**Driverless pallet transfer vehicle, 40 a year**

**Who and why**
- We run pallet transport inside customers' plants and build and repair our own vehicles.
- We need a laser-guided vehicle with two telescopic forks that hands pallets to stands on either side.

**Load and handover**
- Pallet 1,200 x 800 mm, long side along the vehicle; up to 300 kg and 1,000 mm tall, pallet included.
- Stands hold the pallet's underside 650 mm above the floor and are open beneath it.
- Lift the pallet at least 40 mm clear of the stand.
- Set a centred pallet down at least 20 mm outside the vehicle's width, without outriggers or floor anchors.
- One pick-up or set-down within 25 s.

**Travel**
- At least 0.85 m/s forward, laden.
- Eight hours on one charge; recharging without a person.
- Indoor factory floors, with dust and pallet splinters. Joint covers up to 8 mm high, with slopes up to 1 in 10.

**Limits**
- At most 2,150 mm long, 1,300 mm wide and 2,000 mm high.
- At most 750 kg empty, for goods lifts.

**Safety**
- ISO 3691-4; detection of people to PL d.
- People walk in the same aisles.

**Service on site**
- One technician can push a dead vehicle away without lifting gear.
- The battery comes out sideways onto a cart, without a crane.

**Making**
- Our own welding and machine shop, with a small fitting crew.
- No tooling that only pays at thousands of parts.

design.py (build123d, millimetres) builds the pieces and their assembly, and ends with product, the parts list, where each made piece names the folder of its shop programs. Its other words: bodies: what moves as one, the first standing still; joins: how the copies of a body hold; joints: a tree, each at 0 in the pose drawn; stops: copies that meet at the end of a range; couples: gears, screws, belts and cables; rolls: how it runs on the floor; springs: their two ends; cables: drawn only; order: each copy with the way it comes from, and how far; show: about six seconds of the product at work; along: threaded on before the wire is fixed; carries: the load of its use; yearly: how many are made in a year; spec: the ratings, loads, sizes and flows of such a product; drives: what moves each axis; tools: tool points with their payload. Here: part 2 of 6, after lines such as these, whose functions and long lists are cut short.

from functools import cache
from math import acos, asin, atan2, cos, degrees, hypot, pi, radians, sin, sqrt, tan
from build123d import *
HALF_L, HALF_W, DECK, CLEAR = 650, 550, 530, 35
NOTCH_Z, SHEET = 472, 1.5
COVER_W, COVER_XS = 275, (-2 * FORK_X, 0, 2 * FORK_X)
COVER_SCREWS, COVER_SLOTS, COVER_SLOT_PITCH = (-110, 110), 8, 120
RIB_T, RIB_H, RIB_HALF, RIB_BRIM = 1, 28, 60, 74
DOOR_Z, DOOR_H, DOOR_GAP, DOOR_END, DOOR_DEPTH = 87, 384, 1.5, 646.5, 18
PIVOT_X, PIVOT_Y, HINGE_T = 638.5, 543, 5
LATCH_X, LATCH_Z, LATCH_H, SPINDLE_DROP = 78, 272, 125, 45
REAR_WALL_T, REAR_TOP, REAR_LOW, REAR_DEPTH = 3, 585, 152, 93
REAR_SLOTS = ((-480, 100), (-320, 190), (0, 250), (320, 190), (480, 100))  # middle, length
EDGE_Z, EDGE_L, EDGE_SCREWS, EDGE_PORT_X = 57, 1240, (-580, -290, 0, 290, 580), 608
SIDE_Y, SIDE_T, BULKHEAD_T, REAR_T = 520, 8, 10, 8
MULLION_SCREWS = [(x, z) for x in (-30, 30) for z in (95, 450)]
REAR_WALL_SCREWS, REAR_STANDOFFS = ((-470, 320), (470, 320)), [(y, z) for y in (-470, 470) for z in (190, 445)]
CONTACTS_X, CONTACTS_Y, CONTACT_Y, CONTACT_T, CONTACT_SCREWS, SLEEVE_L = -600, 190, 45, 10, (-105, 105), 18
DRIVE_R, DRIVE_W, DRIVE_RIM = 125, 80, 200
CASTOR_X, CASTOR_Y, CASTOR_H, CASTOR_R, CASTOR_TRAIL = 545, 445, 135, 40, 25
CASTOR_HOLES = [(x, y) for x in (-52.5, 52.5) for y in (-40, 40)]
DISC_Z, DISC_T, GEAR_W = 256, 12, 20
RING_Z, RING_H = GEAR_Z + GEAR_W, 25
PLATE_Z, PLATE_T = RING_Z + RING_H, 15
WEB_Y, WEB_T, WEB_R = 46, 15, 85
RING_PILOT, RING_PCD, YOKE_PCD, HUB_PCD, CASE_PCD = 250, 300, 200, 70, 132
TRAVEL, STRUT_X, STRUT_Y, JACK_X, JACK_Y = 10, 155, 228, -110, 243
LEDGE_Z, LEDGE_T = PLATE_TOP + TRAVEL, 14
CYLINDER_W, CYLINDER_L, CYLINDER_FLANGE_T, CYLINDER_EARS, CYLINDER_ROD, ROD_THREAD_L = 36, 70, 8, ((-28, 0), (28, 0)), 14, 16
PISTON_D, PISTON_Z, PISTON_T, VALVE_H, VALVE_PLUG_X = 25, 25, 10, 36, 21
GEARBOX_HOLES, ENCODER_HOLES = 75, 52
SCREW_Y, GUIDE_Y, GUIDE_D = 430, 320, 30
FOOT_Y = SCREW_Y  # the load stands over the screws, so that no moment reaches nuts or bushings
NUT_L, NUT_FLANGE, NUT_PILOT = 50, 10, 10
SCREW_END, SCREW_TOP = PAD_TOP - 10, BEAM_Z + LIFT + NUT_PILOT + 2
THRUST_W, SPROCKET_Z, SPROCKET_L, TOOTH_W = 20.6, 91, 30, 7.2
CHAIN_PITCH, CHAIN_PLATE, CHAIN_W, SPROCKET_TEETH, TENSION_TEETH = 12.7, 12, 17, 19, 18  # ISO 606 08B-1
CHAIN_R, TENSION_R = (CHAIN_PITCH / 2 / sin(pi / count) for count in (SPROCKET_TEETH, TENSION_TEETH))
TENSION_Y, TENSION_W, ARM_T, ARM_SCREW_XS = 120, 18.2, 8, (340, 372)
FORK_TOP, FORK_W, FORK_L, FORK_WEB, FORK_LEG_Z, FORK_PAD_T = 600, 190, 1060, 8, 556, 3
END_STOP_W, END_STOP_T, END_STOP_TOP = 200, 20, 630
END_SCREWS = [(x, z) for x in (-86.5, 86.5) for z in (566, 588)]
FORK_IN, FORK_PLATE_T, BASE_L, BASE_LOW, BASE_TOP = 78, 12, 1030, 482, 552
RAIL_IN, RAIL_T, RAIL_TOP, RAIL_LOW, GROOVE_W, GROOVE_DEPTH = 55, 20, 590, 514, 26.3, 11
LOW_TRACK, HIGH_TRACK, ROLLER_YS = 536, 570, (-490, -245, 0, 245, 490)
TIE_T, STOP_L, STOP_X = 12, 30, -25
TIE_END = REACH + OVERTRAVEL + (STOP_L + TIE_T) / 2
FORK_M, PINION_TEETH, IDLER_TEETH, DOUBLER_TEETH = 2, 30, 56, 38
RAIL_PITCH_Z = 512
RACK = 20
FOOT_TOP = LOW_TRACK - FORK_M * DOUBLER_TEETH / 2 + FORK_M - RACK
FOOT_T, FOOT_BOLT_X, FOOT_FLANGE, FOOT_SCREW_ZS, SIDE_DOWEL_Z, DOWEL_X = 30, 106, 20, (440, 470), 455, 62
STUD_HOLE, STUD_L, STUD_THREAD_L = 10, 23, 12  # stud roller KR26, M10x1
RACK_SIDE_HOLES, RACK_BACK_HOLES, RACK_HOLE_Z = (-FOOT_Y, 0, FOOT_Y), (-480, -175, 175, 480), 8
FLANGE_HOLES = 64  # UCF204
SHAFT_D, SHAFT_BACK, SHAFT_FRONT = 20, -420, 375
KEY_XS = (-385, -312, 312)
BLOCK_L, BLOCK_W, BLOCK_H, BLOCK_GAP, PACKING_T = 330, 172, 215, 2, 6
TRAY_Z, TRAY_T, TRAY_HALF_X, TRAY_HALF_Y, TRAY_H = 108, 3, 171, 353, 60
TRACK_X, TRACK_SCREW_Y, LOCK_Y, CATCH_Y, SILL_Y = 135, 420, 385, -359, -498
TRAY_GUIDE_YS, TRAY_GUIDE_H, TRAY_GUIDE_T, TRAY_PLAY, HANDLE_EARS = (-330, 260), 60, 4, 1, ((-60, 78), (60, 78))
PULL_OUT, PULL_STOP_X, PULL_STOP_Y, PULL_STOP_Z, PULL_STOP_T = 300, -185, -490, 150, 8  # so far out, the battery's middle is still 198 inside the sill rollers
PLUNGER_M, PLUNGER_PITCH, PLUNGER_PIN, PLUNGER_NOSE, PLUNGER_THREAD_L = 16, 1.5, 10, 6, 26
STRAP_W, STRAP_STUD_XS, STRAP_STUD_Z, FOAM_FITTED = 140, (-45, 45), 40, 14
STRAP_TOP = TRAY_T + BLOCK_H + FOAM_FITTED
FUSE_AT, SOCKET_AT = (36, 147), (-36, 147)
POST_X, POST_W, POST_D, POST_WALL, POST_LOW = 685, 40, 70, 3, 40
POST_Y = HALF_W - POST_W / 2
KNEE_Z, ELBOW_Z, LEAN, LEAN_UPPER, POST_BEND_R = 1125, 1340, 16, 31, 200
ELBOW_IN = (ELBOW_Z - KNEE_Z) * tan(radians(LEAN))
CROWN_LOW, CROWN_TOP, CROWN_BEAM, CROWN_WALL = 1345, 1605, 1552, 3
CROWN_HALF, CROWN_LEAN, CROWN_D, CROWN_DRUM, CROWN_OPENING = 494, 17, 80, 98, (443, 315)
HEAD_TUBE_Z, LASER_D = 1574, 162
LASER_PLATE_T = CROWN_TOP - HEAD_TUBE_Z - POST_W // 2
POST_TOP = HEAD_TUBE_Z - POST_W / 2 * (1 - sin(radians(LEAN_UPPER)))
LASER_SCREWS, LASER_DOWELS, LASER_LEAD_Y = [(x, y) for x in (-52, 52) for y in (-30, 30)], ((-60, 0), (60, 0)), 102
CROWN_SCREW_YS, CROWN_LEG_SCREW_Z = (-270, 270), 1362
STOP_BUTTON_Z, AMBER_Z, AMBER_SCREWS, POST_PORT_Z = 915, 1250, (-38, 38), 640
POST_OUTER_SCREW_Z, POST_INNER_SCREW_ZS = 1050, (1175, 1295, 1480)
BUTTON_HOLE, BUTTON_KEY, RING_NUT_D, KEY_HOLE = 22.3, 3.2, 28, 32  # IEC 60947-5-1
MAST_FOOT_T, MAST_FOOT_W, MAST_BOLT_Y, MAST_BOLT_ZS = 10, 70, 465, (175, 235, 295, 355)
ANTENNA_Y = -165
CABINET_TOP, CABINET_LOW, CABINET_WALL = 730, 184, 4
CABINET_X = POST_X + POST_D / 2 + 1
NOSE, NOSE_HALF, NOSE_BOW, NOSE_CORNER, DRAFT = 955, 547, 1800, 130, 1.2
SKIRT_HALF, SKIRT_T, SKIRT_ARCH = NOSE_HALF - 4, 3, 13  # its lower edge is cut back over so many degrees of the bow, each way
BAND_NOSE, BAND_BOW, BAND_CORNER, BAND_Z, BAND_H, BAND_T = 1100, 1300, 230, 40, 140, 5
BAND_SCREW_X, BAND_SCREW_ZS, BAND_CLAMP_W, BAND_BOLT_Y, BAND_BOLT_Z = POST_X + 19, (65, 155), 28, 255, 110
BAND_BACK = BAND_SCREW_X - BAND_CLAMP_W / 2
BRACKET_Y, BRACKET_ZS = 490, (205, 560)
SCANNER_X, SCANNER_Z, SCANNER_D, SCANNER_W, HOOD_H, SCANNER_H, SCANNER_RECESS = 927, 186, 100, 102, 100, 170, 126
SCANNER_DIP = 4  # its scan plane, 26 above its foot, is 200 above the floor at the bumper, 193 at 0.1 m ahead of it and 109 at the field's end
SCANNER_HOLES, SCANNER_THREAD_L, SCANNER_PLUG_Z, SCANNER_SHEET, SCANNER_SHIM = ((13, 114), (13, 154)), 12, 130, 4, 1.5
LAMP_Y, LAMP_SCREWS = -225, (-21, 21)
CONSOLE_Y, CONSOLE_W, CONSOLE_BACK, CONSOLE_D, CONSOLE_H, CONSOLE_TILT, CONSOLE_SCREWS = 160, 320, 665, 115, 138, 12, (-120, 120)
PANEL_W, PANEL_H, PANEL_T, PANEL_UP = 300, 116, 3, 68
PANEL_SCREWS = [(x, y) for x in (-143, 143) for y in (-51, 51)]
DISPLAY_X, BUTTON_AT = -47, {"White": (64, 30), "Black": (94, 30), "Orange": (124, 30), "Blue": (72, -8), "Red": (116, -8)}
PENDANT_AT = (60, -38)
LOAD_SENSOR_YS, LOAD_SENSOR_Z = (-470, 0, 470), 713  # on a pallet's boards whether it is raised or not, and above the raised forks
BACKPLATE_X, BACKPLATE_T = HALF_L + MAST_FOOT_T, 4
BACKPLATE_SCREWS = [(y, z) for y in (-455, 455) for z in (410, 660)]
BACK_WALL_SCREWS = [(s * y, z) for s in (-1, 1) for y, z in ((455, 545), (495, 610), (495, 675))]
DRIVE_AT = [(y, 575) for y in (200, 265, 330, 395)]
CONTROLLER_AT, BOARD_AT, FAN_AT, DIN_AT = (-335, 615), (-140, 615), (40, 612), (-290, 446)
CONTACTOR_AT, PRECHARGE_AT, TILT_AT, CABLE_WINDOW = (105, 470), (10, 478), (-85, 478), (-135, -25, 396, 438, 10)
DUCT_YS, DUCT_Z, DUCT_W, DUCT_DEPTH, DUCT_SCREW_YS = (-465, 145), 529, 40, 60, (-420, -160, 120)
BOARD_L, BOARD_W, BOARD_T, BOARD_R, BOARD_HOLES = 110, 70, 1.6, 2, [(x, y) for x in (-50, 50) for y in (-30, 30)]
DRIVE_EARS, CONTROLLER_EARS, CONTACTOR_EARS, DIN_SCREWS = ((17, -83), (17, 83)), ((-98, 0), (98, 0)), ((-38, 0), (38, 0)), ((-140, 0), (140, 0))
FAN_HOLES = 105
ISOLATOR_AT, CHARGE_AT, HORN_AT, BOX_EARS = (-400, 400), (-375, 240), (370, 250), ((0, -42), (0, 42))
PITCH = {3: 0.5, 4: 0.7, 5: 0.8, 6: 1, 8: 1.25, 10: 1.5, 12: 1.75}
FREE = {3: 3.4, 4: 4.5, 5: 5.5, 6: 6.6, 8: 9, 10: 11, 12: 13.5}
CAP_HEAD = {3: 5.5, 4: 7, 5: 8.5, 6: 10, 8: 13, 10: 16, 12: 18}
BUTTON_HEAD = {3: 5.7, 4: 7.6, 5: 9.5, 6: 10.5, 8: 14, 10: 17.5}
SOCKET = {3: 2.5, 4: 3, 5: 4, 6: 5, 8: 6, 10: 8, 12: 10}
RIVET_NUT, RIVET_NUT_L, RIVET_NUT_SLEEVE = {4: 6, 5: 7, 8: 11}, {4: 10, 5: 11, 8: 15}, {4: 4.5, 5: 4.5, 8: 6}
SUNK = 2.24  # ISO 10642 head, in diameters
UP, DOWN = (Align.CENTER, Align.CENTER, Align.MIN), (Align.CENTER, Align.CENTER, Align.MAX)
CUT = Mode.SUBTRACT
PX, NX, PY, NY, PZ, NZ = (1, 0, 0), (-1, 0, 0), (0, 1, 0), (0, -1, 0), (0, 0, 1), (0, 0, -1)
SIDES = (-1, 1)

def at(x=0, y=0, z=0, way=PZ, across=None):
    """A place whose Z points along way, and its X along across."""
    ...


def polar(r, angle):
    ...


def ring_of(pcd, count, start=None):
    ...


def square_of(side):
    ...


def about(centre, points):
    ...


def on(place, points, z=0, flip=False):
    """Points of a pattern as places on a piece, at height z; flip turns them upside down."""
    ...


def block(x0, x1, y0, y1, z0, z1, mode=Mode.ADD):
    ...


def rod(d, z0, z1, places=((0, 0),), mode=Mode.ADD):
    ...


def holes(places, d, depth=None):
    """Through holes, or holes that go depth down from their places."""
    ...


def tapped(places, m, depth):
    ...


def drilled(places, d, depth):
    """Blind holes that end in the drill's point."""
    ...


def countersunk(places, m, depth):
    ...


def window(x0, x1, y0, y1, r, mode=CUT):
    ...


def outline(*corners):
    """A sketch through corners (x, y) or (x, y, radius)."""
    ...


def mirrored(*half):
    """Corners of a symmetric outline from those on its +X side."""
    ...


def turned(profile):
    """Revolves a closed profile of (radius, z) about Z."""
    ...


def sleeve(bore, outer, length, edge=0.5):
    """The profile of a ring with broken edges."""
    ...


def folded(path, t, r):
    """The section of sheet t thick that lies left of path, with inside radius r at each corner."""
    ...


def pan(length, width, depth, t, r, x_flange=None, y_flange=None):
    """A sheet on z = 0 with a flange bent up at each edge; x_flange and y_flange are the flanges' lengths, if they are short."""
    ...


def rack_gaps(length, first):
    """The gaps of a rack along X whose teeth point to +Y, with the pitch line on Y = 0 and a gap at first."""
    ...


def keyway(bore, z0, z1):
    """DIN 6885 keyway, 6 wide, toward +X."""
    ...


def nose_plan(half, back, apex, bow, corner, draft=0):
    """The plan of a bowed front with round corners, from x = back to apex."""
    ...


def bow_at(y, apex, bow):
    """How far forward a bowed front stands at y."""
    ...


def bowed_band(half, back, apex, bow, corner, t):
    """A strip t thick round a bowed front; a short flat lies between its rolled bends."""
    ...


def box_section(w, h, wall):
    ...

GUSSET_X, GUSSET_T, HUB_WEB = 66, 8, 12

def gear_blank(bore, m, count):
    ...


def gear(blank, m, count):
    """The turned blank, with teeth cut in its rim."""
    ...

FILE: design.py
def make_rack_bracket():
    """Holds the middle of the fixed rack; the end ties of the middle stage stop on its horn."""
    low, top = FOOT_SCREW_ZS[0] - 11, LOW_TRACK - 14
    with BuildPart() as part:
        extrude(
            outline(
                (-FORK_IN, low), (-45, low, 10), (RACK / 2, FOOT_TOP - 20, 5), (RACK / 2, FOOT_TOP), (-RACK / 2 + 14, FOOT_TOP),
                (-RACK / 2 + 14, FOOT_TOP - 8, 6.5), (-RACK / 2, FOOT_TOP - 8, 6.5), (-RACK / 2, FOOT_TOP + 14), (STOP_X + 9, FOOT_TOP + 22, 6.5),
                (STOP_X + 9, top), (STOP_X - 9, top), (STOP_X - 9, FOOT_TOP, 6.5), (-FORK_IN, FOOT_TOP)
            ),
            STOP_L
        )
        tapped([at(-FORK_IN, z, STOP_L / 2, NX) for z in FOOT_SCREW_ZS], 8, 16)
        holes([at(STOP_X - 9, FOOT_TOP + RACK_HOLE_Z, STOP_L / 2, NX)], 6, 24)
    return part.part


def make_fork_rack():
    """Along X, teeth to +Y, pitch line on Y = 0. Drilled both ways, it serves in the base and under the top."""
    with BuildPart() as part:
        block(-BASE_L / 2, BASE_L / 2, FORK_M - RACK, FORK_M, -RACK / 2, RACK / 2)
        holes([(x, FORK_M - RACK + RACK_HOLE_Z) for x in RACK_SIDE_HOLES], FREE[6])
        tapped([at(x, FORK_M - RACK, 0, NY) for x in RACK_BACK_HOLES], 6, 9.5)
        extrude(Pos(0, 0, -RACK) * rack_gaps(BASE_L, 0), 2 * RACK, dir=PZ, mode=CUT, clean=False)
    return part.part


TIE_YS = (-TIE_END, -FOOT_Y, FOOT_Y, TIE_END)
RAIL_HOLES = [(y, z) for y in TIE_YS for z in (LOW_TRACK, HIGH_TRACK)] + [(0, LOW_TRACK)]
FLARE_L, FLARE = 8, 1.5


def fork_rail(low):
    """X along the fork, Y up from the floor, Z outward. Its grooves flare at the ends, to take the rollers in."""
    end, half = FORK_L / 2, GROOVE_W / 2
    block(-end, end, low, RAIL_TOP, 0, RAIL_T)
    groove = outline(*mirrored((end - FLARE_L, -half), (end, -half - FLARE), (end, half + FLARE), (end - FLARE_L, half)))
    for z in (LOW_TRACK, HIGH_TRACK):
        extrude(Pos(0, z, RAIL_T - GROOVE_DEPTH) * groove, GROOVE_DEPTH, dir=PZ, mode=CUT)
    countersunk(on(Location(), RAIL_HOLES, RAIL_T - GROOVE_DEPTH), 6, RAIL_T)


def make_fork_rail():
    with BuildPart() as part:
        fork_rail(RAIL_LOW)
    return part.part


def make_toothed_rail():
    with BuildPart() as part:
        fork_rail(RAIL_PITCH_Z - FORK_M)
        extrude(at(0, RAIL_PITCH_Z, RAIL_T, NZ) * rack_gaps(FORK_L, pi * FORK_M / 2), RAIL_T, dir=NZ, mode=CUT)
    return part.part


def make_fork_tie():
    """Notched for the stops as an inner tie; turned round, as an end tie, it meets them. Its lower corners clear the idler's teeth."""
    low, top, notch = RAIL_PITCH_Z, RAIL_TOP - 4, FORK_TOP - FORK_WEB - RACK - 3
    with BuildPart() as part:
        extrude(
            outline(
                (-RAIL_IN, low + 6), (6 - RAIL_IN, low), (STOP_X - 15, low), (STOP_X - 15, low + 14, 5.5), (STOP_X + 15, low + 14, 5.5), (STOP_X + 15, low),
                (RAIL_IN - 6, low), (RAIL_IN, low + 6), (RAIL_IN, top), (13, top), (13, notch, 5.5), (STOP_X - 11, notch, 5.5), (STOP_X - 11, top),
                (-RAIL_IN, top)
            ),
            TIE_T
        )
        tapped([at(s * RAIL_IN, z, TIE_T / 2, (s, 0, 0)) for s in SIDES for z in (LOW_TRACK, HIGH_TRACK)], 6, 13.5)
    return part.part


BUSH_FLANGE, BUSH_D, END_PLAY = 3, 26, 0.4
IDLER = gear_blank(BUSH_D, FORK_M, IDLER_TEETH)
DOUBLER = gear_blank(BUSH_D, FORK_M, DOUBLER_TEETH)
PINION_TIP, PINION_L = FORK_M * (PINION_TEETH + 2) / 2, 36
REACH_PINION = [
    (10.5, 0), (PINION_TIP, 0), (PINION_TIP, GEAR_W), (21, GEAR_W), (21, PINION_L - 0.5), (20.5, PINION_L), (10.5, PINION_L), (10, PINION_L - 0.5), (10, 0.5)
]
JOURNAL, JOURNAL_R = GEAR_W + BUSH_FLANGE + END_PLAY, 9.98
IDLER_AXLE = [
    (0, -5), (15.5, -5), (16, -4.5), (16, 0), (JOURNAL_R, 0), (JOURNAL_R, JOURNAL), (7.99, JOURNAL), (7.99, JOURNAL + 10), (7.3, JOURNAL + 11),
    (0, JOURNAL + 11)
]
DOUBLER_AXLE = [
    (0, -RAIL_IN), (12, -RAIL_IN), (12.5, 0.5 - RAIL_IN), (12.5, -GEAR_W / 2 - 4), (16, -GEAR_W / 2 - 4), (16, -GEAR_W / 2), (JOURNAL_R, -GEAR_W / 2),
    (JOURNAL_R, RAIL_IN - 1), (9, RAIL_IN), (0, RAIL_IN)
]
DOUBLER_SPACER = sleeve(20.2, 25, RAIL_IN + GEAR_W / 2 - JOURNAL, 0.3)


def make_idler():
    with BuildPart() as part:
        gear(IDLER, FORK_M, IDLER_TEETH)
        holes(ring_of(68, 6), 20)
    return part.part


def make_doubling_pinion():
    with BuildPart() as part:
        gear(DOUBLER, FORK_M, DOUBLER_TEETH)
    return part.part


def make_reach_pinion():
    with BuildPart() as part:
        gear(REACH_PINION, FORK_M, PINION_TEETH)
        keyway(SHAFT_D, 0, PINION_L)
        holes([at(-21, 0, 28, NX)], 6, 14)
    return part.part


def make_idler_axle():
    with BuildPart() as part:
        turned(IDLER_AXLE)
        tapped([at(z=JOURNAL + 11)], 8, 18)
    return part.part


def make_doubler_axle():
    with BuildPart() as part:
        turned(DOUBLER_AXLE)
        tapped([at(z=RAIL_IN), at(z=-RAIL_IN, way=NZ)], 6, 14)
    return part.part


def make_doubler_spacer():
    with BuildPart() as part:
        turned(DOUBLER_SPACER)
    return part.part


KEY_L = 28


def make_cross_shaft():
    """Along X, with three DIN 6885 keyways on top."""
    with BuildPart() as part:
        rod(SHAFT_D, SHAFT_BACK, SHAFT_FRONT, [at(way=PX)])
        chamfer(part.edges().filter_by(GeomType.CIRCLE), 1)
        with BuildSketch(Plane.XY.offset(SHAFT_D / 2 - 3.5)):
            with Locations(*[(x, 0) for x in KEY_XS]):
                SlotOverall(KEY_L, 6)
        extrude(amount=5, mode=CUT)
    return part.part


FORK_SECTION = mirrored((FORK_W / 2, FORK_TOP, 3), (FORK_W / 2, FORK_LEG_Z, 1), (FORK_IN, FORK_LEG_Z, 1), (FORK_IN, FORK_TOP - FORK_WEB, 2))
TOP_SCREWS = [(0, y) for y in RACK_BACK_HOLES] + [(STOP_X, y) for y in (-7.5, 7.5)]


def make_fork_top():
    """An extruded channel along Y."""
    with BuildPart() as part:
        extrude(Plane.XZ * outline(*FORK_SECTION), FORK_L / 2, both=True)
        holes([at(s * FORK_W / 2, y, HIGH_TRACK, (s, 0, 0)) for s in SIDES for y in ROLLER_YS], STUD_HOLE, 20)
        countersunk(on(Location(), TOP_SCREWS, FORK_TOP), 6, FORK_WEB)
        tapped([at(x, s * FORK_L / 2, z, (0, s, 0)) for s in SIDES for x, z in END_SCREWS], 6, 14)
    return part.part


def make_fork_pad():
    """A rubber mat that keeps the load from sliding; the screws under it stay open to a key."""
    with BuildPart() as part:
        with BuildSketch():
            RectangleRounded(FORK_W - 6, FORK_L - 2, 2)
            with Locations(*TOP_SCREWS[:-2]):
                Circle(7.5, mode=CUT)
            with Locations((STOP_X, 0)):
                SlotCenterToCenter(15, 15, rotation=90, mode=CUT)
        extrude(amount=FORK_PAD_T)
    return part.part


def make_end_stop():
    """Keeps the load on the fork; the middle stage passes between its ears."""
    with BuildPart() as part:
        extrude(
            outline(*mirrored((END_STOP_W / 2, END_STOP_TOP, 4), (END_STOP_W / 2, FORK_LEG_Z, 2), (FORK_IN - 1, FORK_LEG_Z), (FORK_IN - 1, RAIL_TOP + 4, 6.5))),
            END_STOP_T, dir=PZ
        )
        holes(END_SCREWS, FREE[6])
        holes(on(Location(), END_SCREWS, END_STOP_T), 11, 6.5)
    return part.part


def make_top_stop():
    with BuildPart() as part:
        Box(18, STOP_L, RACK, align=DOWN)
        holes([(0, y) for _, y in TOP_SCREWS[-2:]], 6)
    return part.part


# ================================================================ Battery tray
def make_battery_tray():
    with BuildPart() as part:
        pan(2 * TRAY_HALF_X, 2 * TRAY_HALF_Y, TRAY_H, TRAY_T, 3, y_flange=200)
        with BuildSketch():
            for s in SIDES:
                window(s * (TRACK_X - 25), s * (TRACK_X + 20), -LOCK_Y - 15, LOCK_Y + 15, 6, Mode.ADD)
        extrude(amount=TRAY_T)
        holes([(a * TRACK_X, b * LOCK_Y) for a in SIDES for b in SIDES], 13)
        holes([(-TRACK_X, CATCH_Y)], 10)
        holes([at(x, s * TRAY_HALF_Y, STRAP_STUD_Z, (0, s, 0)) for s in SIDES for x in STRAP_STUD_XS], 5, TRAY_T)
    return part.part


def make_tray_stop():
    """On the tray's side. Its square end meets the pull-out plunger; on the way in, its ramp pushes the plunger back."""
    with BuildPart() as part:
        extrude(outline((0, 0), (0, 55), (-1.5, 55), (-11, 15, 10), (-11, 0, 1)), PULL_STOP_T)
    return part.part


def make_plunger_tab():
    """Stands in from the right side plate, with its origin on the pull-out plunger."""
    root = -SIDE_Y - PULL_STOP_Y
    with BuildPart() as part:
        extrude(outline((root, -22), (22, -22, 10), (22, 22, 10), (root, 22)), PULL_STOP_T)
        holes([(0, 0)], PLUNGER_M)
    return part.part


STRAP_FACE = at(0, -TRAY_HALF_Y - TRAY_T, 0, NY)
STRAP_EARS = about(FUSE_AT, BOX_EARS) + about(SOCKET_AT, BOX_EARS) + list(HANDLE_EARS)


def make_battery_strap():
    """Pressed down on its foam and clamped in its slots; one leg carries the fuse, the socket and the handle.
    It stands above the poles and their boots, so that it alone can meet the lift beam."""
    low = STRAP_STUD_Z - 15
    with BuildPart() as part:
        extrude(
            Plane.YZ * folded([(-TRAY_HALF_Y, low), (-TRAY_HALF_Y, STRAP_TOP), (TRAY_HALF_Y, STRAP_TOP), (TRAY_HALF_Y, low)], TRAY_T, 3), STRAP_W / 2, both=True
        )
        with BuildSketch(Plane.XZ):
            with Locations(*[(x, low) for x in STRAP_STUD_XS]):
                SlotCenterToCenter(40, 6, rotation=90)
        extrude(amount=TRAY_HALF_Y + TRAY_T, both=True, mode=CUT)
        with BuildSketch(Plane.XY.offset(STRAP_TOP)):
            with GridLocations(0, 2 * (BLOCK_W + BLOCK_GAP), 1, 2):
                RectangleRounded(70, 270, 20)
        extrude(amount=TRAY_T, mode=CUT)
        holes(on(STRAP_FACE, STRAP_EARS), 5, TRAY_T)
    return part.part


# ================================================================ Mast
POST_PATH = [(0, POST_LOW), (0, KNEE_Z), (-ELBOW_IN, ELBOW_Z), (-ELBOW_IN - (POST_TOP - ELBOW_Z) * tan(radians(LEAN_UPPER)), POST_TOP)]


def on_post(z, side):
    """A place on the post's outer (1) or inner (-1) face, beside where its middle is at the height z."""
    (x, low), lean = (POST_PATH[2], LEAN_UPPER) if z > ELBOW_Z else (POST_PATH[1], LEAN * (z > KNEE_Z))
    return Pos(x - (z - low) * tan(radians(lean)), 0, z) * Rot(0, side * 90 - lean, 0) * Pos(0, 0, POST_W / 2)


AMBER_AT = on_post(AMBER_Z, 1)
POST_SCREW_AT = [on_post(POST_OUTER_SCREW_Z, 1), *[on_post(z, -1) for z in POST_INNER_SCREW_ZS]]
CROWN_LEG_AT = Pos(CROWN_HALF - POST_Y, 0, CROWN_LOW) * Rot(0, -CROWN_LEAN, 0) * at(z=CROWN_LEG_SCREW_Z - CROWN_LOW, way=PX)
CROWN_LEG_GAP = 8


def post(hand):
    """Leans to -X; its front is toward hand * Y. A tube key reaches the stop button's nut through the hole in its back."""
    button_at = at(0, hand * POST_D / 2, STOP_BUTTON_Z, (0, hand, 0), PZ)
    with BuildPart() as part:
        with BuildLine(Plane.XZ):
            FilletPolyline(*POST_PATH, radius=POST_BEND_R)
        sweep(Pos(0, 0, POST_LOW) * box_section(POST_W, POST_D, POST_WALL))
        holes([button_at], BUTTON_HOLE, 5)
        holes([button_at * Pos(BUTTON_HOLE / 2, 0)], BUTTON_KEY, 5)
        holes([at(0, -hand * POST_D / 2, STOP_BUTTON_Z, (0, -hand, 0))], KEY_HOLE, 5)
        holes([at(-POST_W / 2, 0, POST_PORT_Z, NX)], 24, 5)
        holes([at(POST_W / 2, hand * (BAND_SCREW_X - POST_X), z, PX) for z in BAND_SCREW_ZS], RIVET_NUT[5], 5)
        holes(on(AMBER_AT, [(x, 0) for x in AMBER_SCREWS]), 3, 5)
        holes([AMBER_AT], 10, 5)
        holes(POST_SCREW_AT, 4, 5)
        holes([CROWN_LEG_AT], 4, CROWN_WALL + CROWN_LEG_GAP + 6)
    return part.part


def make_left_post():
    return post(-1)


def make_right_post():
    return post(1)


HEAD_HALF = POST_Y + POST_PATH[-1][0] + (HEAD_TUBE_Z - POST_TOP) / tan(radians(LEAN_UPPER))


def make_head_tube():
    """Along Y, mitred to lie on the square ends of the posts, so that their hollows join."""
    slope = POST_W / tan(radians(LEAN_UPPER))
    with BuildPart() as part:
        extrude(Plane.XZ * box_section(POST_D, POST_W, POST_WALL), HEAD_HALF + slope, both=True)
        extrude(Plane.YZ * outline(*mirrored((HEAD_HALF - slope, -POST_W), (HEAD_HALF + slope, POST_W))), POST_D, both=True, mode=Mode.INTERSECT)
        holes([at(0, LASER_LEAD_Y, POST_W / 2)], 14, 5)
        holes([at(0, y, POST_W / 2) for y in CROWN_SCREW_YS], 4, 5)
        holes([at(0, ANTENNA_Y, -POST_W / 2, NZ)], 12, 5)
    return part.part


def make_cabinet_tube():
    """The cream top of the cabinet, between the posts."""
    with BuildPart() as part:
        extrude(Plane.XZ * box_section(POST_D, POST_W, POST_WALL), POST_Y - POST_W / 2, both=True)
        holes([(0, LAMP_Y), (12, CONSOLE_Y)], 20)
        holes([at(0, LAMP_Y + y, POST_W / 2) for y in LAMP_SCREWS], RIVET_NUT[4], 5)
        holes([at(12, CONSOLE_Y + y, POST_W / 2) for y in CONSOLE_SCREWS], FREE[5], 5)
        holes([at(12, CONSOLE_Y + y, -POST_W / 2, NZ) for y in CONSOLE_SCREWS], 11, 5)
        for s, d in ((-1, 18), (1, 10)):
            holes([at(s * POST_D / 2, y, LOAD_SENSOR_Z - CABINET_TOP + POST_W / 2, (s, 0, 0)) for y in LOAD_SENSOR_YS], d, 5)
    return part.part


def make_laser_plate():
    """The navigation scanner stands on its bare face, which is milled square to the mast's feet after welding."""
    with BuildPart() as part:
        rod(144, 0, LASER_PLATE_T)
        holes(LASER_SCREWS, FREE[6])
        holes(LASER_DOWELS, 4.98)
    return part.part


def make_mast_foot():
    """X across the vehicle, as on the left."""
    edge = POST_Y - POST_W / 2
    with BuildPart() as part:
        with BuildSketch():
            window(edge - MAST_FOOT_W, edge, 150, CABINET_TOP - POST_W - 2, 2, Mode.ADD)
        extrude(amount=MAST_FOOT_T)
        holes([(MAST_BOLT_Y, z) for z in MAST_BOLT_ZS], FREE[10])
        holes([(BRACKET_Y, z) for z in BRACKET_ZS], FREE[6])
        holes([p for p in BACKPLATE_SCREWS if p[0] > 0], 6)
        holes([p for p in BACK_WALL_SCREWS if p[0] > 0], 5)
    return part.part


@cache
def crown_form(inset, low):
    """The crown's outside, less inset, from z = low up; z = 0 is its lower edge."""
    top = CROWN_TOP - CROWN_LOW - inset
    half = [CROWN_HALF - inset / cos(radians(CROWN_LEAN)) - z * tan(radians(CROWN_LEAN)) for z in (low, top)]
    plans = []
    for z in (low, top + 1):
        grow = (CROWN_TOP - CROWN_LOW - z) * tan(radians(DRAFT)) - inset
        with BuildSketch() as plan:
            Rectangle(CROWN_D + 2 * grow, 2 * HALF_W)
            Circle(CROWN_DRUM + grow)
            fillet([v for v in plan.vertices() if 1 < abs(v.Y) < 2 * CROWN_DRUM], 45 - grow)
        plans.append(Pos(0, 0, z) * plan.sketch)
    with BuildPart() as part:
        loft(plans, ruled=True)
        extrude(Plane.YZ * outline(*mirrored((half[0], low), (half[1], top, 55 - inset))), 2 * CROWN_DRUM, both=True, mode=Mode.INTERSECT)
        fillet([e for e in part.edges() if e.center().Z > low + 1 and abs(e.tangent_at(0.5).Z) < 0.99 and abs(e.tangent_at(0.5).X) < 0.999], 10 - inset)
    return part.part


CROWN_CUT = mirrored(
    (CROWN_OPENING[0] + 10 * (CROWN_OPENING[0] - CROWN_OPENING[1]) / (CROWN_BEAM - CROWN_LOW), -10), (CROWN_OPENING[1], CROWN_BEAM - CROWN_LOW, 10)
)


def make_crown():
    """It touches neither the scanner nor its plate."""
    with BuildPart() as part:
        add(crown_form(0, 0))
        add(crown_form(CROWN_WALL, -5), mode=CUT)
        extrude(Plane.YZ * outline(*CROWN_CUT), 2 * CROWN_DRUM, both=True, mode=CUT)
        holes([(0, 0)], LASER_D + 4)
        holes([(0, LASER_LEAD_Y)], 14)
        holes([(0, y) for y in CROWN_SCREW_YS], 5)
        holes([Pos(0, s * POST_Y, -CROWN_LOW) * Rot(0, 0, 90 * s) * CROWN_LEG_AT * Pos(0, 0, 1) for s in SIDES], 5, CROWN_WALL + 2)
    return part.part


# ================================================================ Cabinet and covers
@cache
def cabinet_form(inset, back, low):
    """The cabinet cover's outside, less inset; the origin is the middle of its rear top edge."""
    slope, depth = tan(radians(DRAFT)), NOSE - CABINET_X
    with BuildPart() as part:
        extrude(
            Pos(0, 0, low) * nose_plan(NOSE_HALF - inset - back * slope, back, depth - inset, NOSE_BOW - inset, NOSE_CORNER - inset, DRAFT), 10 - low, dir=PZ
        )
        split(bisect_by=Plane((0, 0, -inset), z_dir=(slope, 0, 1)), keep=Keep.BOTTOM)
        fillet([e for e in part.edges() if e.bounding_box().min.Z > -30 and e.center().X > back + 1], 42 - inset)
    return part.part


RECESS_TOP = SCANNER_Z + SCANNER_H + 5 - CABINET_TOP
RECESS_CUT = mirrored((SCANNER_RECESS / 2, CABINET_LOW - CABINET_TOP - 10), (SCANNER_RECESS / 2, RECESS_TOP, 6))


def make_cabinet_cover():
    """It slides off forward, over the bumper and past the scanner, which both stay at work."""
    low = CABINET_LOW - CABINET_TOP
    with BuildPart() as part:
        add(cabinet_form(0, 0, low))
        add(cabinet_form(CABINET_WALL, -5, low - 5), mode=CUT)
        extrude(Plane.YZ * outline(*RECESS_CUT), NOSE, dir=PX, mode=CUT)
    return part.part


def make_cover_bracket():
    """Bonded into the cabinet cover's side, and screwed to the mast's foot."""
    back, y = BACKPLATE_X - CABINET_X, NOSE_HALF - CABINET_WALL - BRACKET_Y - 0.2
    slope = tan(radians(DRAFT))
    with BuildPart() as part:
        extrude(
            Pos(0, 0, -10) * outline((back, -8), (25, -8, 15), (55, y - 55 * slope - 12), (55, y - 55 * slope), (4, y - 4 * slope), (4, 12, 6.5), (back, 12)),
            20, dir=PZ
        )
        drilled([at(back, 0, 0, NX)], 7, 14)
    return part.part


@cache
def rear_form(inset, back, low):
    """The rear cover's outside, less inset. X across, Y up from its top edge, Z rearward."""
    slope, depth = tan(radians(3)), REAR_DEPTH - inset
    plans = []
    for z in (back, depth):
        half, top = HALF_W - 4 - inset - z * slope, -inset - z * slope
        plans.append(Pos(0, 0, z) * outline(*mirrored((half, low), (half, top, 36 - inset - z * slope))))
    with BuildPart() as part:
        loft(plans, ruled=True)
        fillet([e for e in part.edges().group_by(Axis.Z)[-1] if e.center().Y > low + 1], 24 - inset)
    return part.part


def make_rear_cover():
    low = REAR_LOW - REAR_TOP
    with BuildPart() as part:
        add(rear_form(0, 0.5, low))
        add(rear_form(3, -3, low - 5), mode=CUT)
        holes([(y, z - REAR_TOP) for y, z in REAR_STANDOFFS], 8)
    return part.part


def make_rear_wall():
    with BuildPart() as part:
        with BuildSketch():
            add(outline(*mirrored((HALF_W - 2, REAR_LOW), (HALF_W - 2, REAR_TOP - 4, 34))))
            window(-435, 435, REAR_LOW - 40, 480, 30)
            for y, length in REAR_SLOTS:
                with Locations((y, DECK + 14)):
                    SlotOverall(length, 18, mode=CUT)
        extrude(amount=REAR_WALL_T)
        holes([*REAR_WALL_SCREWS, *REAR_STANDOFFS], FREE[6])
    return part.part


def make_back_wall():
    """Closes the cabinet toward the deck."""
    with BuildPart() as part:
        with BuildSketch():
            window(-508, 508, NOTCH_Z + 10, CABINET_TOP - POST_W + 4, 3, Mode.ADD)
            with Locations(FAN_AT), GridLocations(0, 12, 1, 9):
                SlotOverall(120, 6, mode=CUT)
        extrude(amount=SHEET)
        holes(BACK_WALL_SCREWS, FREE[5])
        holes([(s * BRACKET_Y, BRACKET_ZS[1]) for s in SIDES], 13.5)
    return part.part


def make_deck_cover():
    """Upside down: its top is on z = 0. The flanges beside the forks are cut back for the lift."""
    with BuildPart() as part:
        pan(COVER_W, 2 * HALF_W, DECK - NOTCH_Z - 1, SHEET, SHEET)
        with BuildSketch(Plane.YZ):
            window(-FOOT_Y - 30, FOOT_Y + 30, 14, 100, 6, Mode.ADD)
        extrude(amount=COVER_W, both=True, mode=CUT)
        with BuildSketch():
            for s in SIDES:
                with Locations((0, s * 500)):
                    SlotOverall(200, 22)
            with GridLocations(0, COVER_SLOT_PITCH, 1, COVER_SLOTS):
                SlotOverall(150, 30)
        extrude(amount=SHEET, mode=CUT)
        holes([(x, s * (SIDE_Y + SIDE_T / 2)) for x in COVER_SCREWS for s in SIDES], 5)
    return part.part


def make_deck_rib():
    """Spot-welded under a deck cover, between its slots. It lies on both side plates, so that the cover bears a person who sits on it."""
    path = mirrored((-RIB_BRIM, 0), (-RIB_HALF, 0), (-RIB_HALF, RIB_H - RIB_T))
    with BuildPart() as part:
        extrude(Plane.XZ * folded(path, RIB_T, RIB_T), SIDE_Y + SIDE_T + 2, both=True)
    return part.part


DOOR_W, DOOR_X = DOOR_END - DOOR_GAP, (DOOR_END + DOOR_GAP) / 2


def door(hand):
    """Its face is on z = 0, Y is up, and its hinge lies toward hand * X."""
    with BuildPart() as part:
        pan(DOOR_W, DOOR_H, DOOR_DEPTH, SHEET, SHEET, y_flange=DOOR_W - 4 * SHEET)
        with BuildSketch():
            with Locations((hand * (LATCH_X - DOOR_X), LATCH_Z - DOOR_Z - DOOR_H / 2)):
                RectangleRounded(22, LATCH_H - 8, 2)
        extrude(amount=SHEET, mode=CUT)
        holes([at(hand * (PIVOT_X - DOOR_X), 0, HALF_W - PIVOT_Y, PY)], 5.2)
    return part.part


def make_left_door():
    return door(-1)


def make_right_door():
    return door(1)


def make_mullion():
    """The latches catch behind it."""
    with BuildPart() as part:
        with BuildSketch():
            window(-48, 48, DOOR_Z, 462, 4, Mode.ADD)
        extrude(amount=3)
        holes(MULLION_SCREWS, FREE[5])
    return part.part


EDGE_RAIL = [(x, y) for y, x in mirrored((22, 0), (22, 18), (12, 18), (12, 15), (19, 15), (19, 4))]


def make_edge_rail():
    """An extruded C-rail along Z, its back on X = 0."""
    with BuildPart() as part:
        extrude(outline(*EDGE_RAIL), EDGE_L / 2, both=True)
        holes([at(4, 0, z, PX) for z in EDGE_SCREWS], FREE[5], 4)
        holes([at(4, 0, EDGE_PORT_X, PX)], 10, 4)
    return part.part


BAND_BOLT_AT = [Pos(BAND_NOSE - BAND_BOW, 0, BAND_BOLT_Z) * Rot(0, 0, s * degrees(asin(BAND_BOLT_Y / BAND_BOW))) * at(BAND_BOW, way=PX) for s in SIDES]


def make_bumper_band():
    """The cords draw its nose in by 5, to where it is drawn. It trips within 9 and under 60 N, and has 64 to go before a leg meets the scanner."""
    with BuildPart() as part:
        extrude(Pos(0, 0, BAND_Z) * bowed_band(HALF_W + BAND_T, BAND_BACK, BAND_NOSE, BAND_BOW, BAND_CORNER, BAND_T), BAND_H, dir=PZ)
        holes([at(BAND_SCREW_X, 0, z, PY) for z in BAND_SCREW_ZS], FREE[6])
        holes([p * Pos(0, 0, 1) for p in BAND_BOLT_AT], FREE[6], BAND_T + 3)
    return part.part

def make_band_clamp():
    with BuildPart() as part:
        with BuildSketch():
            window(-BAND_CLAMP_W / 2, BAND_CLAMP_W / 2, BAND_Z, BAND_Z + BAND_H, 4, Mode.ADD)
        extrude(amount=3)
        holes([(0, z) for z in BAND_SCREW_ZS], FREE[5])
    return part.part


SCANNER_AT = Pos(SCANNER_X, 0, SCANNER_Z) * Rot(0, SCANNER_DIP, 0)


def make_scanner_bracket():
    """A channel that lines the recess, with its origin under the scanner's back. Its legs stand against the skirt, clear of the traction motor's swing.
    It is 3 wider than the scanner; shims, peeled to fit, take up what bending."""
    t, half = SCANNER_SHEET, SCANNER_W / 2 + SCANNER_SHIM + SCANNER_SHEET
    skirt, rim, top = bow_at(half, NOSE - SKIRT_T, NOSE_BOW - SKIRT_T), CABINET_LOW - 1, SCANNER_Z + SCANNER_H
    leg = [(skirt - 14, SCANNER_Z + 30), (skirt - 14, 120), (skirt, 120), (skirt, rim), (NOSE, rim), (NOSE + 4, top)]
    leg = [(SCANNER_AT.inverse() * Pos(x, 0, z)).position for x, z in leg]
    with BuildPart() as part:
        extrude(Pos(0, 0, -100) * folded([(40, half), (-t, half), (-t, -half), (40, -half)], t, t), 100 + SCANNER_H, dir=PZ)
        extrude(Plane.XZ * outline((-t, leg[0].Z), *[(p.X, p.Z) for p in leg], (-t, leg[-1].Z)), half, both=True, mode=Mode.INTERSECT)
        holes([at(x, s * half, z, (0, s, 0)) for s in SIDES for x, z in SCANNER_HOLES], FREE[5], t)
        holes([at(0, 0, SCANNER_PLUG_Z, PX)], 36, t)
    return part.part


PANEL_AT = Pos(CONSOLE_D, 0, 0) * Rot(0, -CONSOLE_TILT, 0) * at(0, 0, PANEL_UP, PX)


def console_form(inset):
    lean = tan(radians(CONSOLE_TILT))
    top = CONSOLE_H - inset
    return Plane.XZ * outline(
        (inset, 2 * inset), (CONSOLE_D - 2 * inset * (1 + lean), 2 * inset), (CONSOLE_D - 2 * inset - top * lean, top, 12 - inset),
        (16 + inset, top, 50 - inset)
    )


def make_console():
    with BuildPart() as part:
        extrude(console_form(0), CONSOLE_W / 2, both=True)
        fillet([e for e in part.edges() if abs(e.center().Y) > CONSOLE_W / 2 - 1 and e.center().Z > 1], 5)
        extrude(console_form(4), CONSOLE_W / 2 - 4, both=True, mode=CUT)
        with BuildSketch(PANEL_AT):
            RectangleRounded(PANEL_W - 12, PANEL_H - 12, 2)
            with Locations(*PANEL_SCREWS):
                Circle(6, mode=CUT)
        extrude(amount=-12, mode=CUT)
        holes(on(PANEL_AT, PANEL_SCREWS), 4, 7)
        floor_x = POST_X + 12 - CONSOLE_BACK
        holes([at(floor_x, y, 0, NZ) for y in CONSOLE_SCREWS], 6, 9)
        holes([at(floor_x, 0, 0, NZ)], 20, 9)
    return part.part


def make_console_panel():
    with BuildPart() as part:
        with BuildSketch():
            RectangleRounded(PANEL_W, PANEL_H, 5)
            with Locations((DISPLAY_X, 0)):
                RectangleRounded(172, 84, 1, mode=CUT)
        extrude(amount=PANEL_T)
        holes(PANEL_SCREWS, FREE[3])
        holes(BUTTON_AT.values(), BUTTON_HOLE)
        holes([PENDANT_AT], 16.2)
    return part.part


# ================================================================ Electrics
BACKPLATE_EARS = [p for centre in DRIVE_AT for p in about(centre, DRIVE_EARS)] + about(CONTROLLER_AT, CONTROLLER_EARS)
BACKPLATE_EARS += [p for centre in (CONTACTOR_AT, PRECHARGE_AT, TILT_AT) for p in about(centre, CONTACTOR_EARS)]
DUCT_SCREWS = [(y, DUCT_Z) for y in DUCT_SCREW_YS]


def make_backplate():
    with BuildPart() as part:
        with BuildSketch():
            window(-470, 470, 385, CABINET_TOP - POST_W - 5, 5, Mode.ADD)
            window(*CABLE_WINDOW)
        extrude(amount=BACKPLATE_T)
        holes(BACKPLATE_SCREWS, FREE[6])
        holes([FAN_AT], 114)
        holes(BACKPLATE_EARS + DUCT_SCREWS + about(DIN_AT, DIN_SCREWS) + about(FAN_AT, square_of(FAN_HOLES)), 4)
        holes(about(BOARD_AT, BOARD_HOLES), 3)
    return part.part


def make_output_board():
    with BuildPart() as part:
        with BuildSketch():
            RectangleRounded(BOARD_L, BOARD_W, BOARD_R)
        extrude(amount=BOARD_T)
        holes(BOARD_HOLES, 3.2)
    return part.part


def make_contact_block():
    with BuildPart() as part:
        with BuildSketch():
            RectangleRounded(240, 70, 8)
        extrude(amount=SLEEVE_L)
        holes([(y, 0) for y in CONTACT_SCREWS], FREE[6])
        holes([(s * CONTACT_Y, 0) for s in SIDES], 12.5)
    return part.part


def make_charging_contact():
    """A screw draws it onto a brass sleeve in the block, so that the lug on top of the block is clamped on metal."""
    with BuildPart() as part:
        with BuildSketch():
            RectangleRounded(70, 50, 6)
        extrude(amount=CONTACT_T)
        holes([(0, 0)], 8)
    return part.part


# ================================================================ Standard parts
def socket(m, top, depth):
    with BuildSketch(Plane.XY.offset(top)) as sketch:
        RegularPolygon(SOCKET[m] / 2, 6, major_radius=False)
    extrude(sketch.sketch, -depth, mode=CUT)


def cap_screw(m, length):
    with BuildPart() as part:
        rod(m, -length, 0)
        rod(CAP_HEAD[m], 0, m)
        socket(m, m, 0.55 * m)
    return part.part


def button_screw(m, length):
    r, high = BUTTON_HEAD[m] / 2, 0.55 * m
    with BuildPart() as part:
        turned([(0, -length), (m / 2, -length), (m / 2, 0), (r, 0), (r, 0.2 * high), (0.78 * r, 0.7 * high), (0.5 * r, high), (0, high)])
        socket(m - 1 if m - 1 in SOCKET else m - 2 if m > 3 else m, high, 0.6 * high)
    return part.part


def sunk_screw(m, length):
    r = SUNK * m / 2
    with BuildPart() as part:
        turned([(0, -length), (m / 2, -length), (m / 2, m / 2 - r), (r, 0), (0, 0)])
        socket(m - 1, 0, 0.4 * m)
    return part.part


def pin(d, z0, z1):
    with BuildPart() as part:
        rod(d, z0, z1)
        chamfer(part.edges().filter_by(GeomType.CIRCLE), d / 10)
    return part.part


def ring(bore, outer, z0, z1):
    with BuildPart() as part:
        rod(outer, z0, z1)
        rod(bore, z0, z1, mode=CUT)
    return part.part


def hexagon(flats, z0, z1):
    with BuildSketch(Plane.XY.offset(z0)) as sketch:
        RegularPolygon(flats / 2, 6, major_radius=False)
    extrude(sketch.sketch, z1 - z0)


def nut(m, flats, high):
    with BuildPart() as part:
        hexagon(flats, 0, high)
        holes([(0, 0)], m)
    return part.part


def nylon_nut():
    with BuildPart() as part:
        hexagon(8, 0, 4.7)
        rod(7.2, 4.7, 6.2)
        holes([(0, 0)], 5)
    return part.part


def stud():
    with BuildPart() as part:
        rod(5, 0, 15)
        chamfer(part.edges().group_by(Axis.Z)[-1], 0.6)
    return part.part


def rivet_nut(m):
    """Its thread begins behind the sleeve that is upset. Its flush head and that bulge are not drawn."""
    with BuildPart() as part:
        rod(RIVET_NUT[m], -RIVET_NUT_L[m], 0)
        holes([(0, 0)], m)
        holes([(0, 0)], m + 0.4, RIVET_NUT_SLEEVE[m])
    return part.part


LUG_T, LUG_L = 1.5, 28


def cable_lug():
    """DIN 46234, 10 mm2 for M8; the lead comes from +X."""
    with BuildPart() as part:
        rod(16, 0, LUG_T)
        block(0, 16, -3, 3, 0, LUG_T)
        rod(8, 14, LUG_L, [at(z=4.1, way=PX)])
        holes([(0, 0)], 8.4)
    return part.part


EYE_H = 36


def eye_nut():
    with BuildPart() as part:
        rod(EYE_H, -4, 4, [at(0, 0, EYE_H / 2, PY)])
        rod(20, 0, 8.5)
        rod(19, -10, 10, [at(0, 0, EYE_H / 2, PY)], CUT)
        rod(6, 0, 12, mode=CUT)
    return part.part


def standoff(m, flats, length, stud):
    with BuildPart() as part:
        hexagon(flats, 0, length)
        rod(m, -stud, 0)
        holes([at(z=length)], m, min(length - 2, 14))
    return part.part


def parallel_key():
    with BuildPart() as part:
        with BuildSketch():
            SlotOverall(KEY_L, 6)
        extrude(amount=6)
    return part.part


def fitted_key(z0, z1):
    """The key that comes in a bought 20 mm shaft, toward +X."""
    block(6.5, 12.5, -3, 3, z0, z1)


def slab(length, width, r, z0, z1, x=0, y=0, mode=Mode.ADD):
    with BuildSketch(Plane.XY.offset(z0)) as sketch:
        window(x - length / 2, x + length / 2, y - width / 2, y + width / 2, r, Mode.ADD)
    extrude(sketch.sketch, z1 - z0, mode=mode)


def spigot(d, z0, z1, lead=0.5):
    """A pilot with a lead-in at z1."""
    rod(d, z0, z1 - lead)
    with Locations((0, 0, z1)):
        Cone(d / 2, d / 2 - lead, lead, align=DOWN)


def thread(m, z0, z1, points=((0, 0),), male=False, pitch=None):
    return [{"male": male, "d": m, "pitch": pitch or PITCH[m], "from": [x, y, z0], "to": [x, y, z1]} for x, y in points]


# ================================================================ Motors and gearboxes
# flange: length, pilot, bolt circle, screw, shaft, shaft length
SERVO = {60: (150, 50, 70, 5, 14, 30), 80: (170, 70, 90, 6, 19, 35), 110: (147, 95, 130, 8, 19, 35)}
MOTOR_FLANGE_T, PLUG_H, MOTOR_PLUGS = 10, 18, (22, 62)


def servo_holes(size):
    return ring_of(SERVO[size][2], 4)


def servo_case(size):
    """Its flange is on z = 0; power and encoder plugs stand toward +X."""
    length, pilot, _, m, shaft, _ = SERVO[size]
    with BuildPart() as part:
        slab(size, size, 4, -length, 0)
        corner = servo_holes(size)[0][0] - CAP_HEAD[m] / 2 - 1.5
        for x, y in square_of(2 * corner + 30):
            slab(30, 30, 5, -length, -MOTOR_FLANGE_T, x, y, CUT)
        rod(pilot, 0, 3)
        holes(servo_holes(size), FREE[m])
        for z in MOTOR_PLUGS:
            block(size / 2, size / 2 + PLUG_H, -11, 11, z - length - 12, z - length + 12)
        rod(0.55 * size, 50 - length, -20, mode=CUT)
        rod(shaft + 0.06, -20, 3, mode=CUT)
    return part.part


def servo_rotor(size):
    length, _, _, _, shaft, out = SERVO[size]
    with BuildPart() as part:
        rod(0.55 * size - 1, 50.1 - length, -20.1)
        rod(shaft, -20.1, out)
    return part.part


def motor_seat(size, face):
    """A gearbox's adapter for a servo whose flange lies on z = face, from below."""
    _, pilot, _, m, _, _ = SERVO[size]
    slab(size, size, 4, face, face + 14)
    rod(pilot + 0.04, face, face + 3.5, mode=CUT)
    rod(m, face, face + 14, servo_holes(size), CUT)


def input_room(face, end):
    rod(32.06, face, face + 14, mode=CUT)
    rod(38, face + 14, face + 20, mode=CUT)
    rod(32.06, face + 20, end, mode=CUT)


def gearbox_input(size, length):
    """The clamping hub and sun shaft; z = 0 is the motor's flange."""
    with BuildPart() as part:
        rod(32, 5, 40)
        rod(37, 14.1, 19.9)
        rod(12, 40, length)
        rod(SERVO[size][4], 0, SERVO[size][5] + 1, mode=CUT)
        block(0, 20, -0.6, 0.6, 0, 30, CUT)
    return part.part


GEARBOX_L, CARRIER_Z = 100, -45


def planetary_case(size, hole):
    """Its output flange is on z = 0."""
    with BuildPart() as part:
        slab(92, 92, 6, -12, 0)
        rod(80, 14 - GEARBOX_L, -12)
        spigot(59.97, 0, 4)
        motor_seat(size, -GEARBOX_L)
        rod(hole, -12, 0, square_of(GEARBOX_HOLES), CUT)
        input_room(-GEARBOX_L, CARRIER_Z)
        rod(62, CARRIER_Z, -25, mode=CUT)
        rod(25.06, -25, 4, mode=CUT)
    return part.part


def planetary_output(shoulder, end):
    with BuildPart() as part:
        rod(61, CARRIER_Z + 0.1, -25.1)
        rod(25, -25.1, shoulder)
        rod(19.98, shoulder, end - 0.5)
        fitted_key(shoulder + 1, end - 2)
        holes([at(z=end)], 8, 22)
    return part.part


HUB_FACE, HUB_MOTOR = WEB_Y + WEB_T + DRIVE_W / 2 - HUB_WEB, -24


def wheel_gearbox_case():
    with BuildPart() as part:
        rod(152, -10, 0)
        spigot(109.96, 0, HUB_FACE - 16.5, 1)
        motor_seat(110, HUB_MOTOR)
        holes(ring_of(CASE_PCD, 4, 0), FREE[10])
        input_room(HUB_MOTOR, 35)
        rod(92, 35, 60, mode=CUT)
        rod(70.06, 60, HUB_FACE, mode=CUT)
    return part.part


def wheel_gearbox_output():
    with BuildPart() as part:
        turned(
            [
                (0, 35.1), (45.5, 35.1), (45.5, 59.9), (35, 59.9), (35, HUB_FACE - 16), (45, HUB_FACE - 16), (45, HUB_FACE), (24.98, HUB_FACE),
                (24.98, HUB_FACE + 8), (0, HUB_FACE + 8)
            ]
        )
        rod(10, HUB_FACE - 16, HUB_FACE, ring_of(HUB_PCD, 8), CUT)
    return part.part


ANGLE_BOX_L, ANGLE_BOX_IN = 76, at(90, 0, 38, NX)


def angle_gearbox_case():
    """Its hollow shaft is along Z; the motor comes from +X."""
    with BuildPart() as part:
        slab(86, 86, 6, 0, ANGLE_BOX_L)
        add(ANGLE_BOX_IN * angle_gearbox_neck())
        holes(square_of(FLANGE_HOLES), FREE[10])
        rod(40.06, 0, ANGLE_BOX_L, mode=CUT)
        rod(62, 26, 50, mode=CUT)
        rod(32.06, 40, 62, [ANGLE_BOX_IN], CUT)
    return part.part


def angle_gearbox_neck():
    with BuildPart() as part:
        rod(52, 14, 48)
        motor_seat(60, 0)
        input_room(0, 48)
    return part.part


def angle_gearbox_output():
    with BuildPart() as part:
        rod(40, 1, ANGLE_BOX_L - 1)
        rod(61, 26.1, 49.9)
        holes([(0, 0)], SHAFT_D + 0.02)
        keyway(SHAFT_D, 0, ANGLE_BOX_L)
    return part.part


def slewing_outer():
    with BuildPart() as part:
        pilot = RING_PILOT / 2 - 0.03
        top = [(pilot, RING_H), (pilot, RING_H + 4), (pilot - 1, RING_H + 5), (115, RING_H + 5)]
        turned([(115, 3), (162, 3), (162, RING_H), *top, (115, 18), (121, 18), (121, 10), (115, 10)])
        holes(ring_of(RING_PCD, 8), 12)
    return part.part


def slewing_inner():
    with BuildPart() as part:
        turned(
            [
                (82, -6), (89, -6), (89.92, -5), (89.92, 0), (114.96, 0), (114.96, 10.04), (120.96, 10.04), (120.96, 17.96), (114.96, 17.96),
                (114.96, RING_H - 2), (82, RING_H - 2)
            ]
        )
        holes(ring_of(YOKE_PCD, 8), 8)
    return part.part


def encoder_case():
    with BuildPart() as part:
        slab(64, 64, 5, -6, 0)
        rod(58, -55, -6)
        spigot(35.97, 0, 10)
        block(28, 42, -8, 8, -50, -34)
        holes(square_of(ENCODER_HOLES), FREE[5])
        rod(10.06, -10, 10, mode=CUT)
        rod(30, -16, -10, mode=CUT)
    return part.part


def encoder_shaft():
    with BuildPart() as part:
        rod(29, -15.9, -10.1)
        rod(9.98, -10.1, 30)
        chamfer(part.edges().group_by(Axis.Z)[-1], 0.5)
        block(4, 6, -5, 5, 12, 30, CUT)
    return part.part


def lock_cylinder():
    """Its flange is on z = 0, and its rod leaves toward -Z. Oil passes from one side of the piston to the other until the valve on its end shuts."""
    room = TRAVEL + 2.5
    with BuildPart() as part:
        slab(2 * CYLINDER_W, CYLINDER_W, 5, 0, CYLINDER_FLANGE_T)
        slab(CYLINDER_W, CYLINDER_W, 5, CYLINDER_FLANGE_T, CYLINDER_L)
        rod(30, CYLINDER_L, CYLINDER_L + VALVE_H)
        rod(14, 0, VALVE_PLUG_X, [at(z=CYLINDER_L + VALVE_H / 2, way=PX)])
        holes(CYLINDER_EARS, FREE[6])
        rod(CYLINDER_ROD + 0.06, 0, PISTON_Z, mode=CUT)
        rod(PISTON_D + 0.06, PISTON_Z - room, PISTON_Z + PISTON_T + room, mode=CUT)
    return part.part


ROD_END = PLATE_Z - LEDGE_Z


def lock_cylinder_rod():
    with BuildPart() as part:
        rod(CYLINDER_ROD, ROD_END, PISTON_Z)
        rod(PISTON_D, PISTON_Z, PISTON_Z + PISTON_T)
        rod(8, ROD_END, ROD_END + ROD_THREAD_L, mode=CUT)
        for s in SIDES:
            block(-10, 10, s * 6, s * 10, ROD_END, ROD_END + 8, CUT)
    return part.part


def tyre(r, rim, width):
    with BuildPart() as part:
        turned([(rim / 2 + 0.05, 0), (r - 2, 0), (r, 6), (r, width - 6), (r - 2, width), (rim / 2 + 0.05, width)])
    return part.part


def castor_top():
    with BuildPart() as part:
        slab(135, 110, 10, CASTOR_H - 6, CASTOR_H)
        rod(66, CASTOR_H - 20, CASTOR_H - 6)
        holes(CASTOR_HOLES, FREE[10])
        rod(30.06, CASTOR_H - 20, CASTOR_H - 14, mode=CUT)
        rod(50, CASTOR_H - 14, CASTOR_H - 8, mode=CUT)
    return part.part


def castor_fork():
    top = CASTOR_H - 20.1
    with BuildPart() as part:
        extrude(
            Plane.XZ * outline((28, top), (-28, top), (-CASTOR_TRAIL - 18, CASTOR_R - 18, 12), (-CASTOR_TRAIL + 18, CASTOR_R - 18, 12), (28, top - 30)), 5.9,
            both=True
        )
        rod(64, top - 22, top)
        rod(30, top, CASTOR_H - 13.9)
        rod(49, CASTOR_H - 13.9, CASTOR_H - 8.1)
        rod(17.06, -6, 6, [at(-CASTOR_TRAIL, 0, CASTOR_R, PY)], CUT)
    return part.part


def castor_wheel():
    """Its twin wheels are drawn as one."""
    half = [(8.5, 6), (CASTOR_R - 2, 6), (CASTOR_R, 9), (CASTOR_R, 27), (CASTOR_R - 2, 30), (0, 30)]
    with BuildPart() as part:
        turned([*half, *[(r, -z) for r, z in reversed(half)]])
    return part.part


# ================================================================ Lift and fork parts
def ball_screw():
    with BuildPart() as part:
        rod(25, SPROCKET_Z + SPROCKET_L, SCREW_TOP)
        rod(20, SCREW_END, SPROCKET_Z + SPROCKET_L)
        fitted_key(SPROCKET_Z + 2, SPROCKET_Z + SPROCKET_L - 2)
    return part.part


def flanged(bore, body, flange, length, pilot, points):
    """A ball nut or ball bushing: pilot above z = 0, flange and body below."""
    with BuildPart() as part:
        spigot(body - 0.03, -length, pilot) if pilot else rod(body - 0.03, -length, 0)
        rod(flange, -NUT_FLANGE, 0)
        holes([(0, 0)], bore + 0.06)
        holes(points, FREE[6])
    return part.part


def sprocket_plate(r, count):
    with BuildSketch() as plate:
        Circle(r + 2.6)
        with PolarLocations(r + 4, count):
            SlotCenterToCenter(8, 8.7, mode=CUT)
    return plate.sketch


def sprocket(rows):
    with BuildPart() as part:
        for z in rows:
            extrude(Pos(0, 0, z) * sprocket_plate(CHAIN_R, SPROCKET_TEETH), TOOTH_W, dir=PZ)
        rod(45, 0, SPROCKET_L)
        holes([(0, 0)], 20.02)
        keyway(20, 0, SPROCKET_L)
    return part.part


def tension_sprocket():
    """With its bearing's outer ring; z = 0 is the middle of its teeth."""
    with BuildPart() as part:
        extrude(sprocket_plate(TENSION_R, TENSION_TEETH), TOOTH_W / 2, both=True)
        rod(44, -6, 6)
        holes([(0, 0)], 22.06)
        rod(28, -2.5, 2.5, mode=CUT)
    return part.part


def tension_bearing():
    with BuildPart() as part:
        rod(22, -TENSION_W / 2, TENSION_W / 2)
        rod(27.9, -2.45, 2.45)
        holes([(0, 0)], 12.1)
    return part.part


def chain(wheels):
    """Link plates and rollers as one band, simplified. It runs anticlockwise round wheels (x, y, pitch radius), and behind those whose radius is negative."""
    headings = []
    for (x0, y0, r0), (x1, y1, r1) in zip(wheels, wheels[1:] + wheels[:1]):
        headings.append(degrees(atan2(y1 - y0, x1 - x0) - asin((r1 - r0) / hypot(x1 - x0, y1 - y0))))

    def loop(out):
        bends = []
        for (x, y, r), before, after in zip(wheels, headings[-1:] + headings, headings):
            turn = (after - before) % 360 - 360 * (r < 0)
            bends.append([Vector(x, y) + Vector(*polar(r + out, before + turn * share - 90)) for share in (0, 0.5, 1)])
        return Face(
            Wire(
                [
                    edge
                    for bend, following in zip(bends, bends[1:] + bends[:1]) for edge in (Edge.make_three_point_arc(*bend), Edge.make_line(bend[-1], following[0]))
                ]
            )
        )

    with BuildPart() as part:
        extrude(Pos(0, 0, (TOOTH_W - CHAIN_W) / 2) * (loop(CHAIN_PLATE / 2) - loop(-CHAIN_PLATE / 2)), CHAIN_W, dir=PZ)
        extrude(Pos(0, 0, -0.05) * loop(2.65), TOOTH_W + 0.1, dir=PZ, mode=CUT)
        for x, y, r in [wheel for wheel in wheels if wheel[2] < 0]:
            rod(2 * (2.65 - r), -0.05, TOOTH_W + 0.05, [(x, y)], CUT)
    return part.part


def clamp_collar():
    with BuildPart() as part:
        rod(54, -15, 0)
        holes([(0, 0)], GUIDE_D)
        block(0, 30, -0.8, 0.8, -15, 0, CUT)
    return part.part


def stud_roller():
    """Its outer ring turns on needles; ring and stud are drawn as one."""
    with BuildPart() as part:
        button = FORK_IN - RAIL_IN - RAIL_T + GROOVE_DEPTH - 0.4
        turned([(0, -STUD_L), (5, -STUD_L), (5, 0), (8, 0), (8, 1), (12.5, 1), (13, 1.5), (13, 12.5), (12.5, 13), (8, 13), (7.5, button), (0, button)])
    return part.part
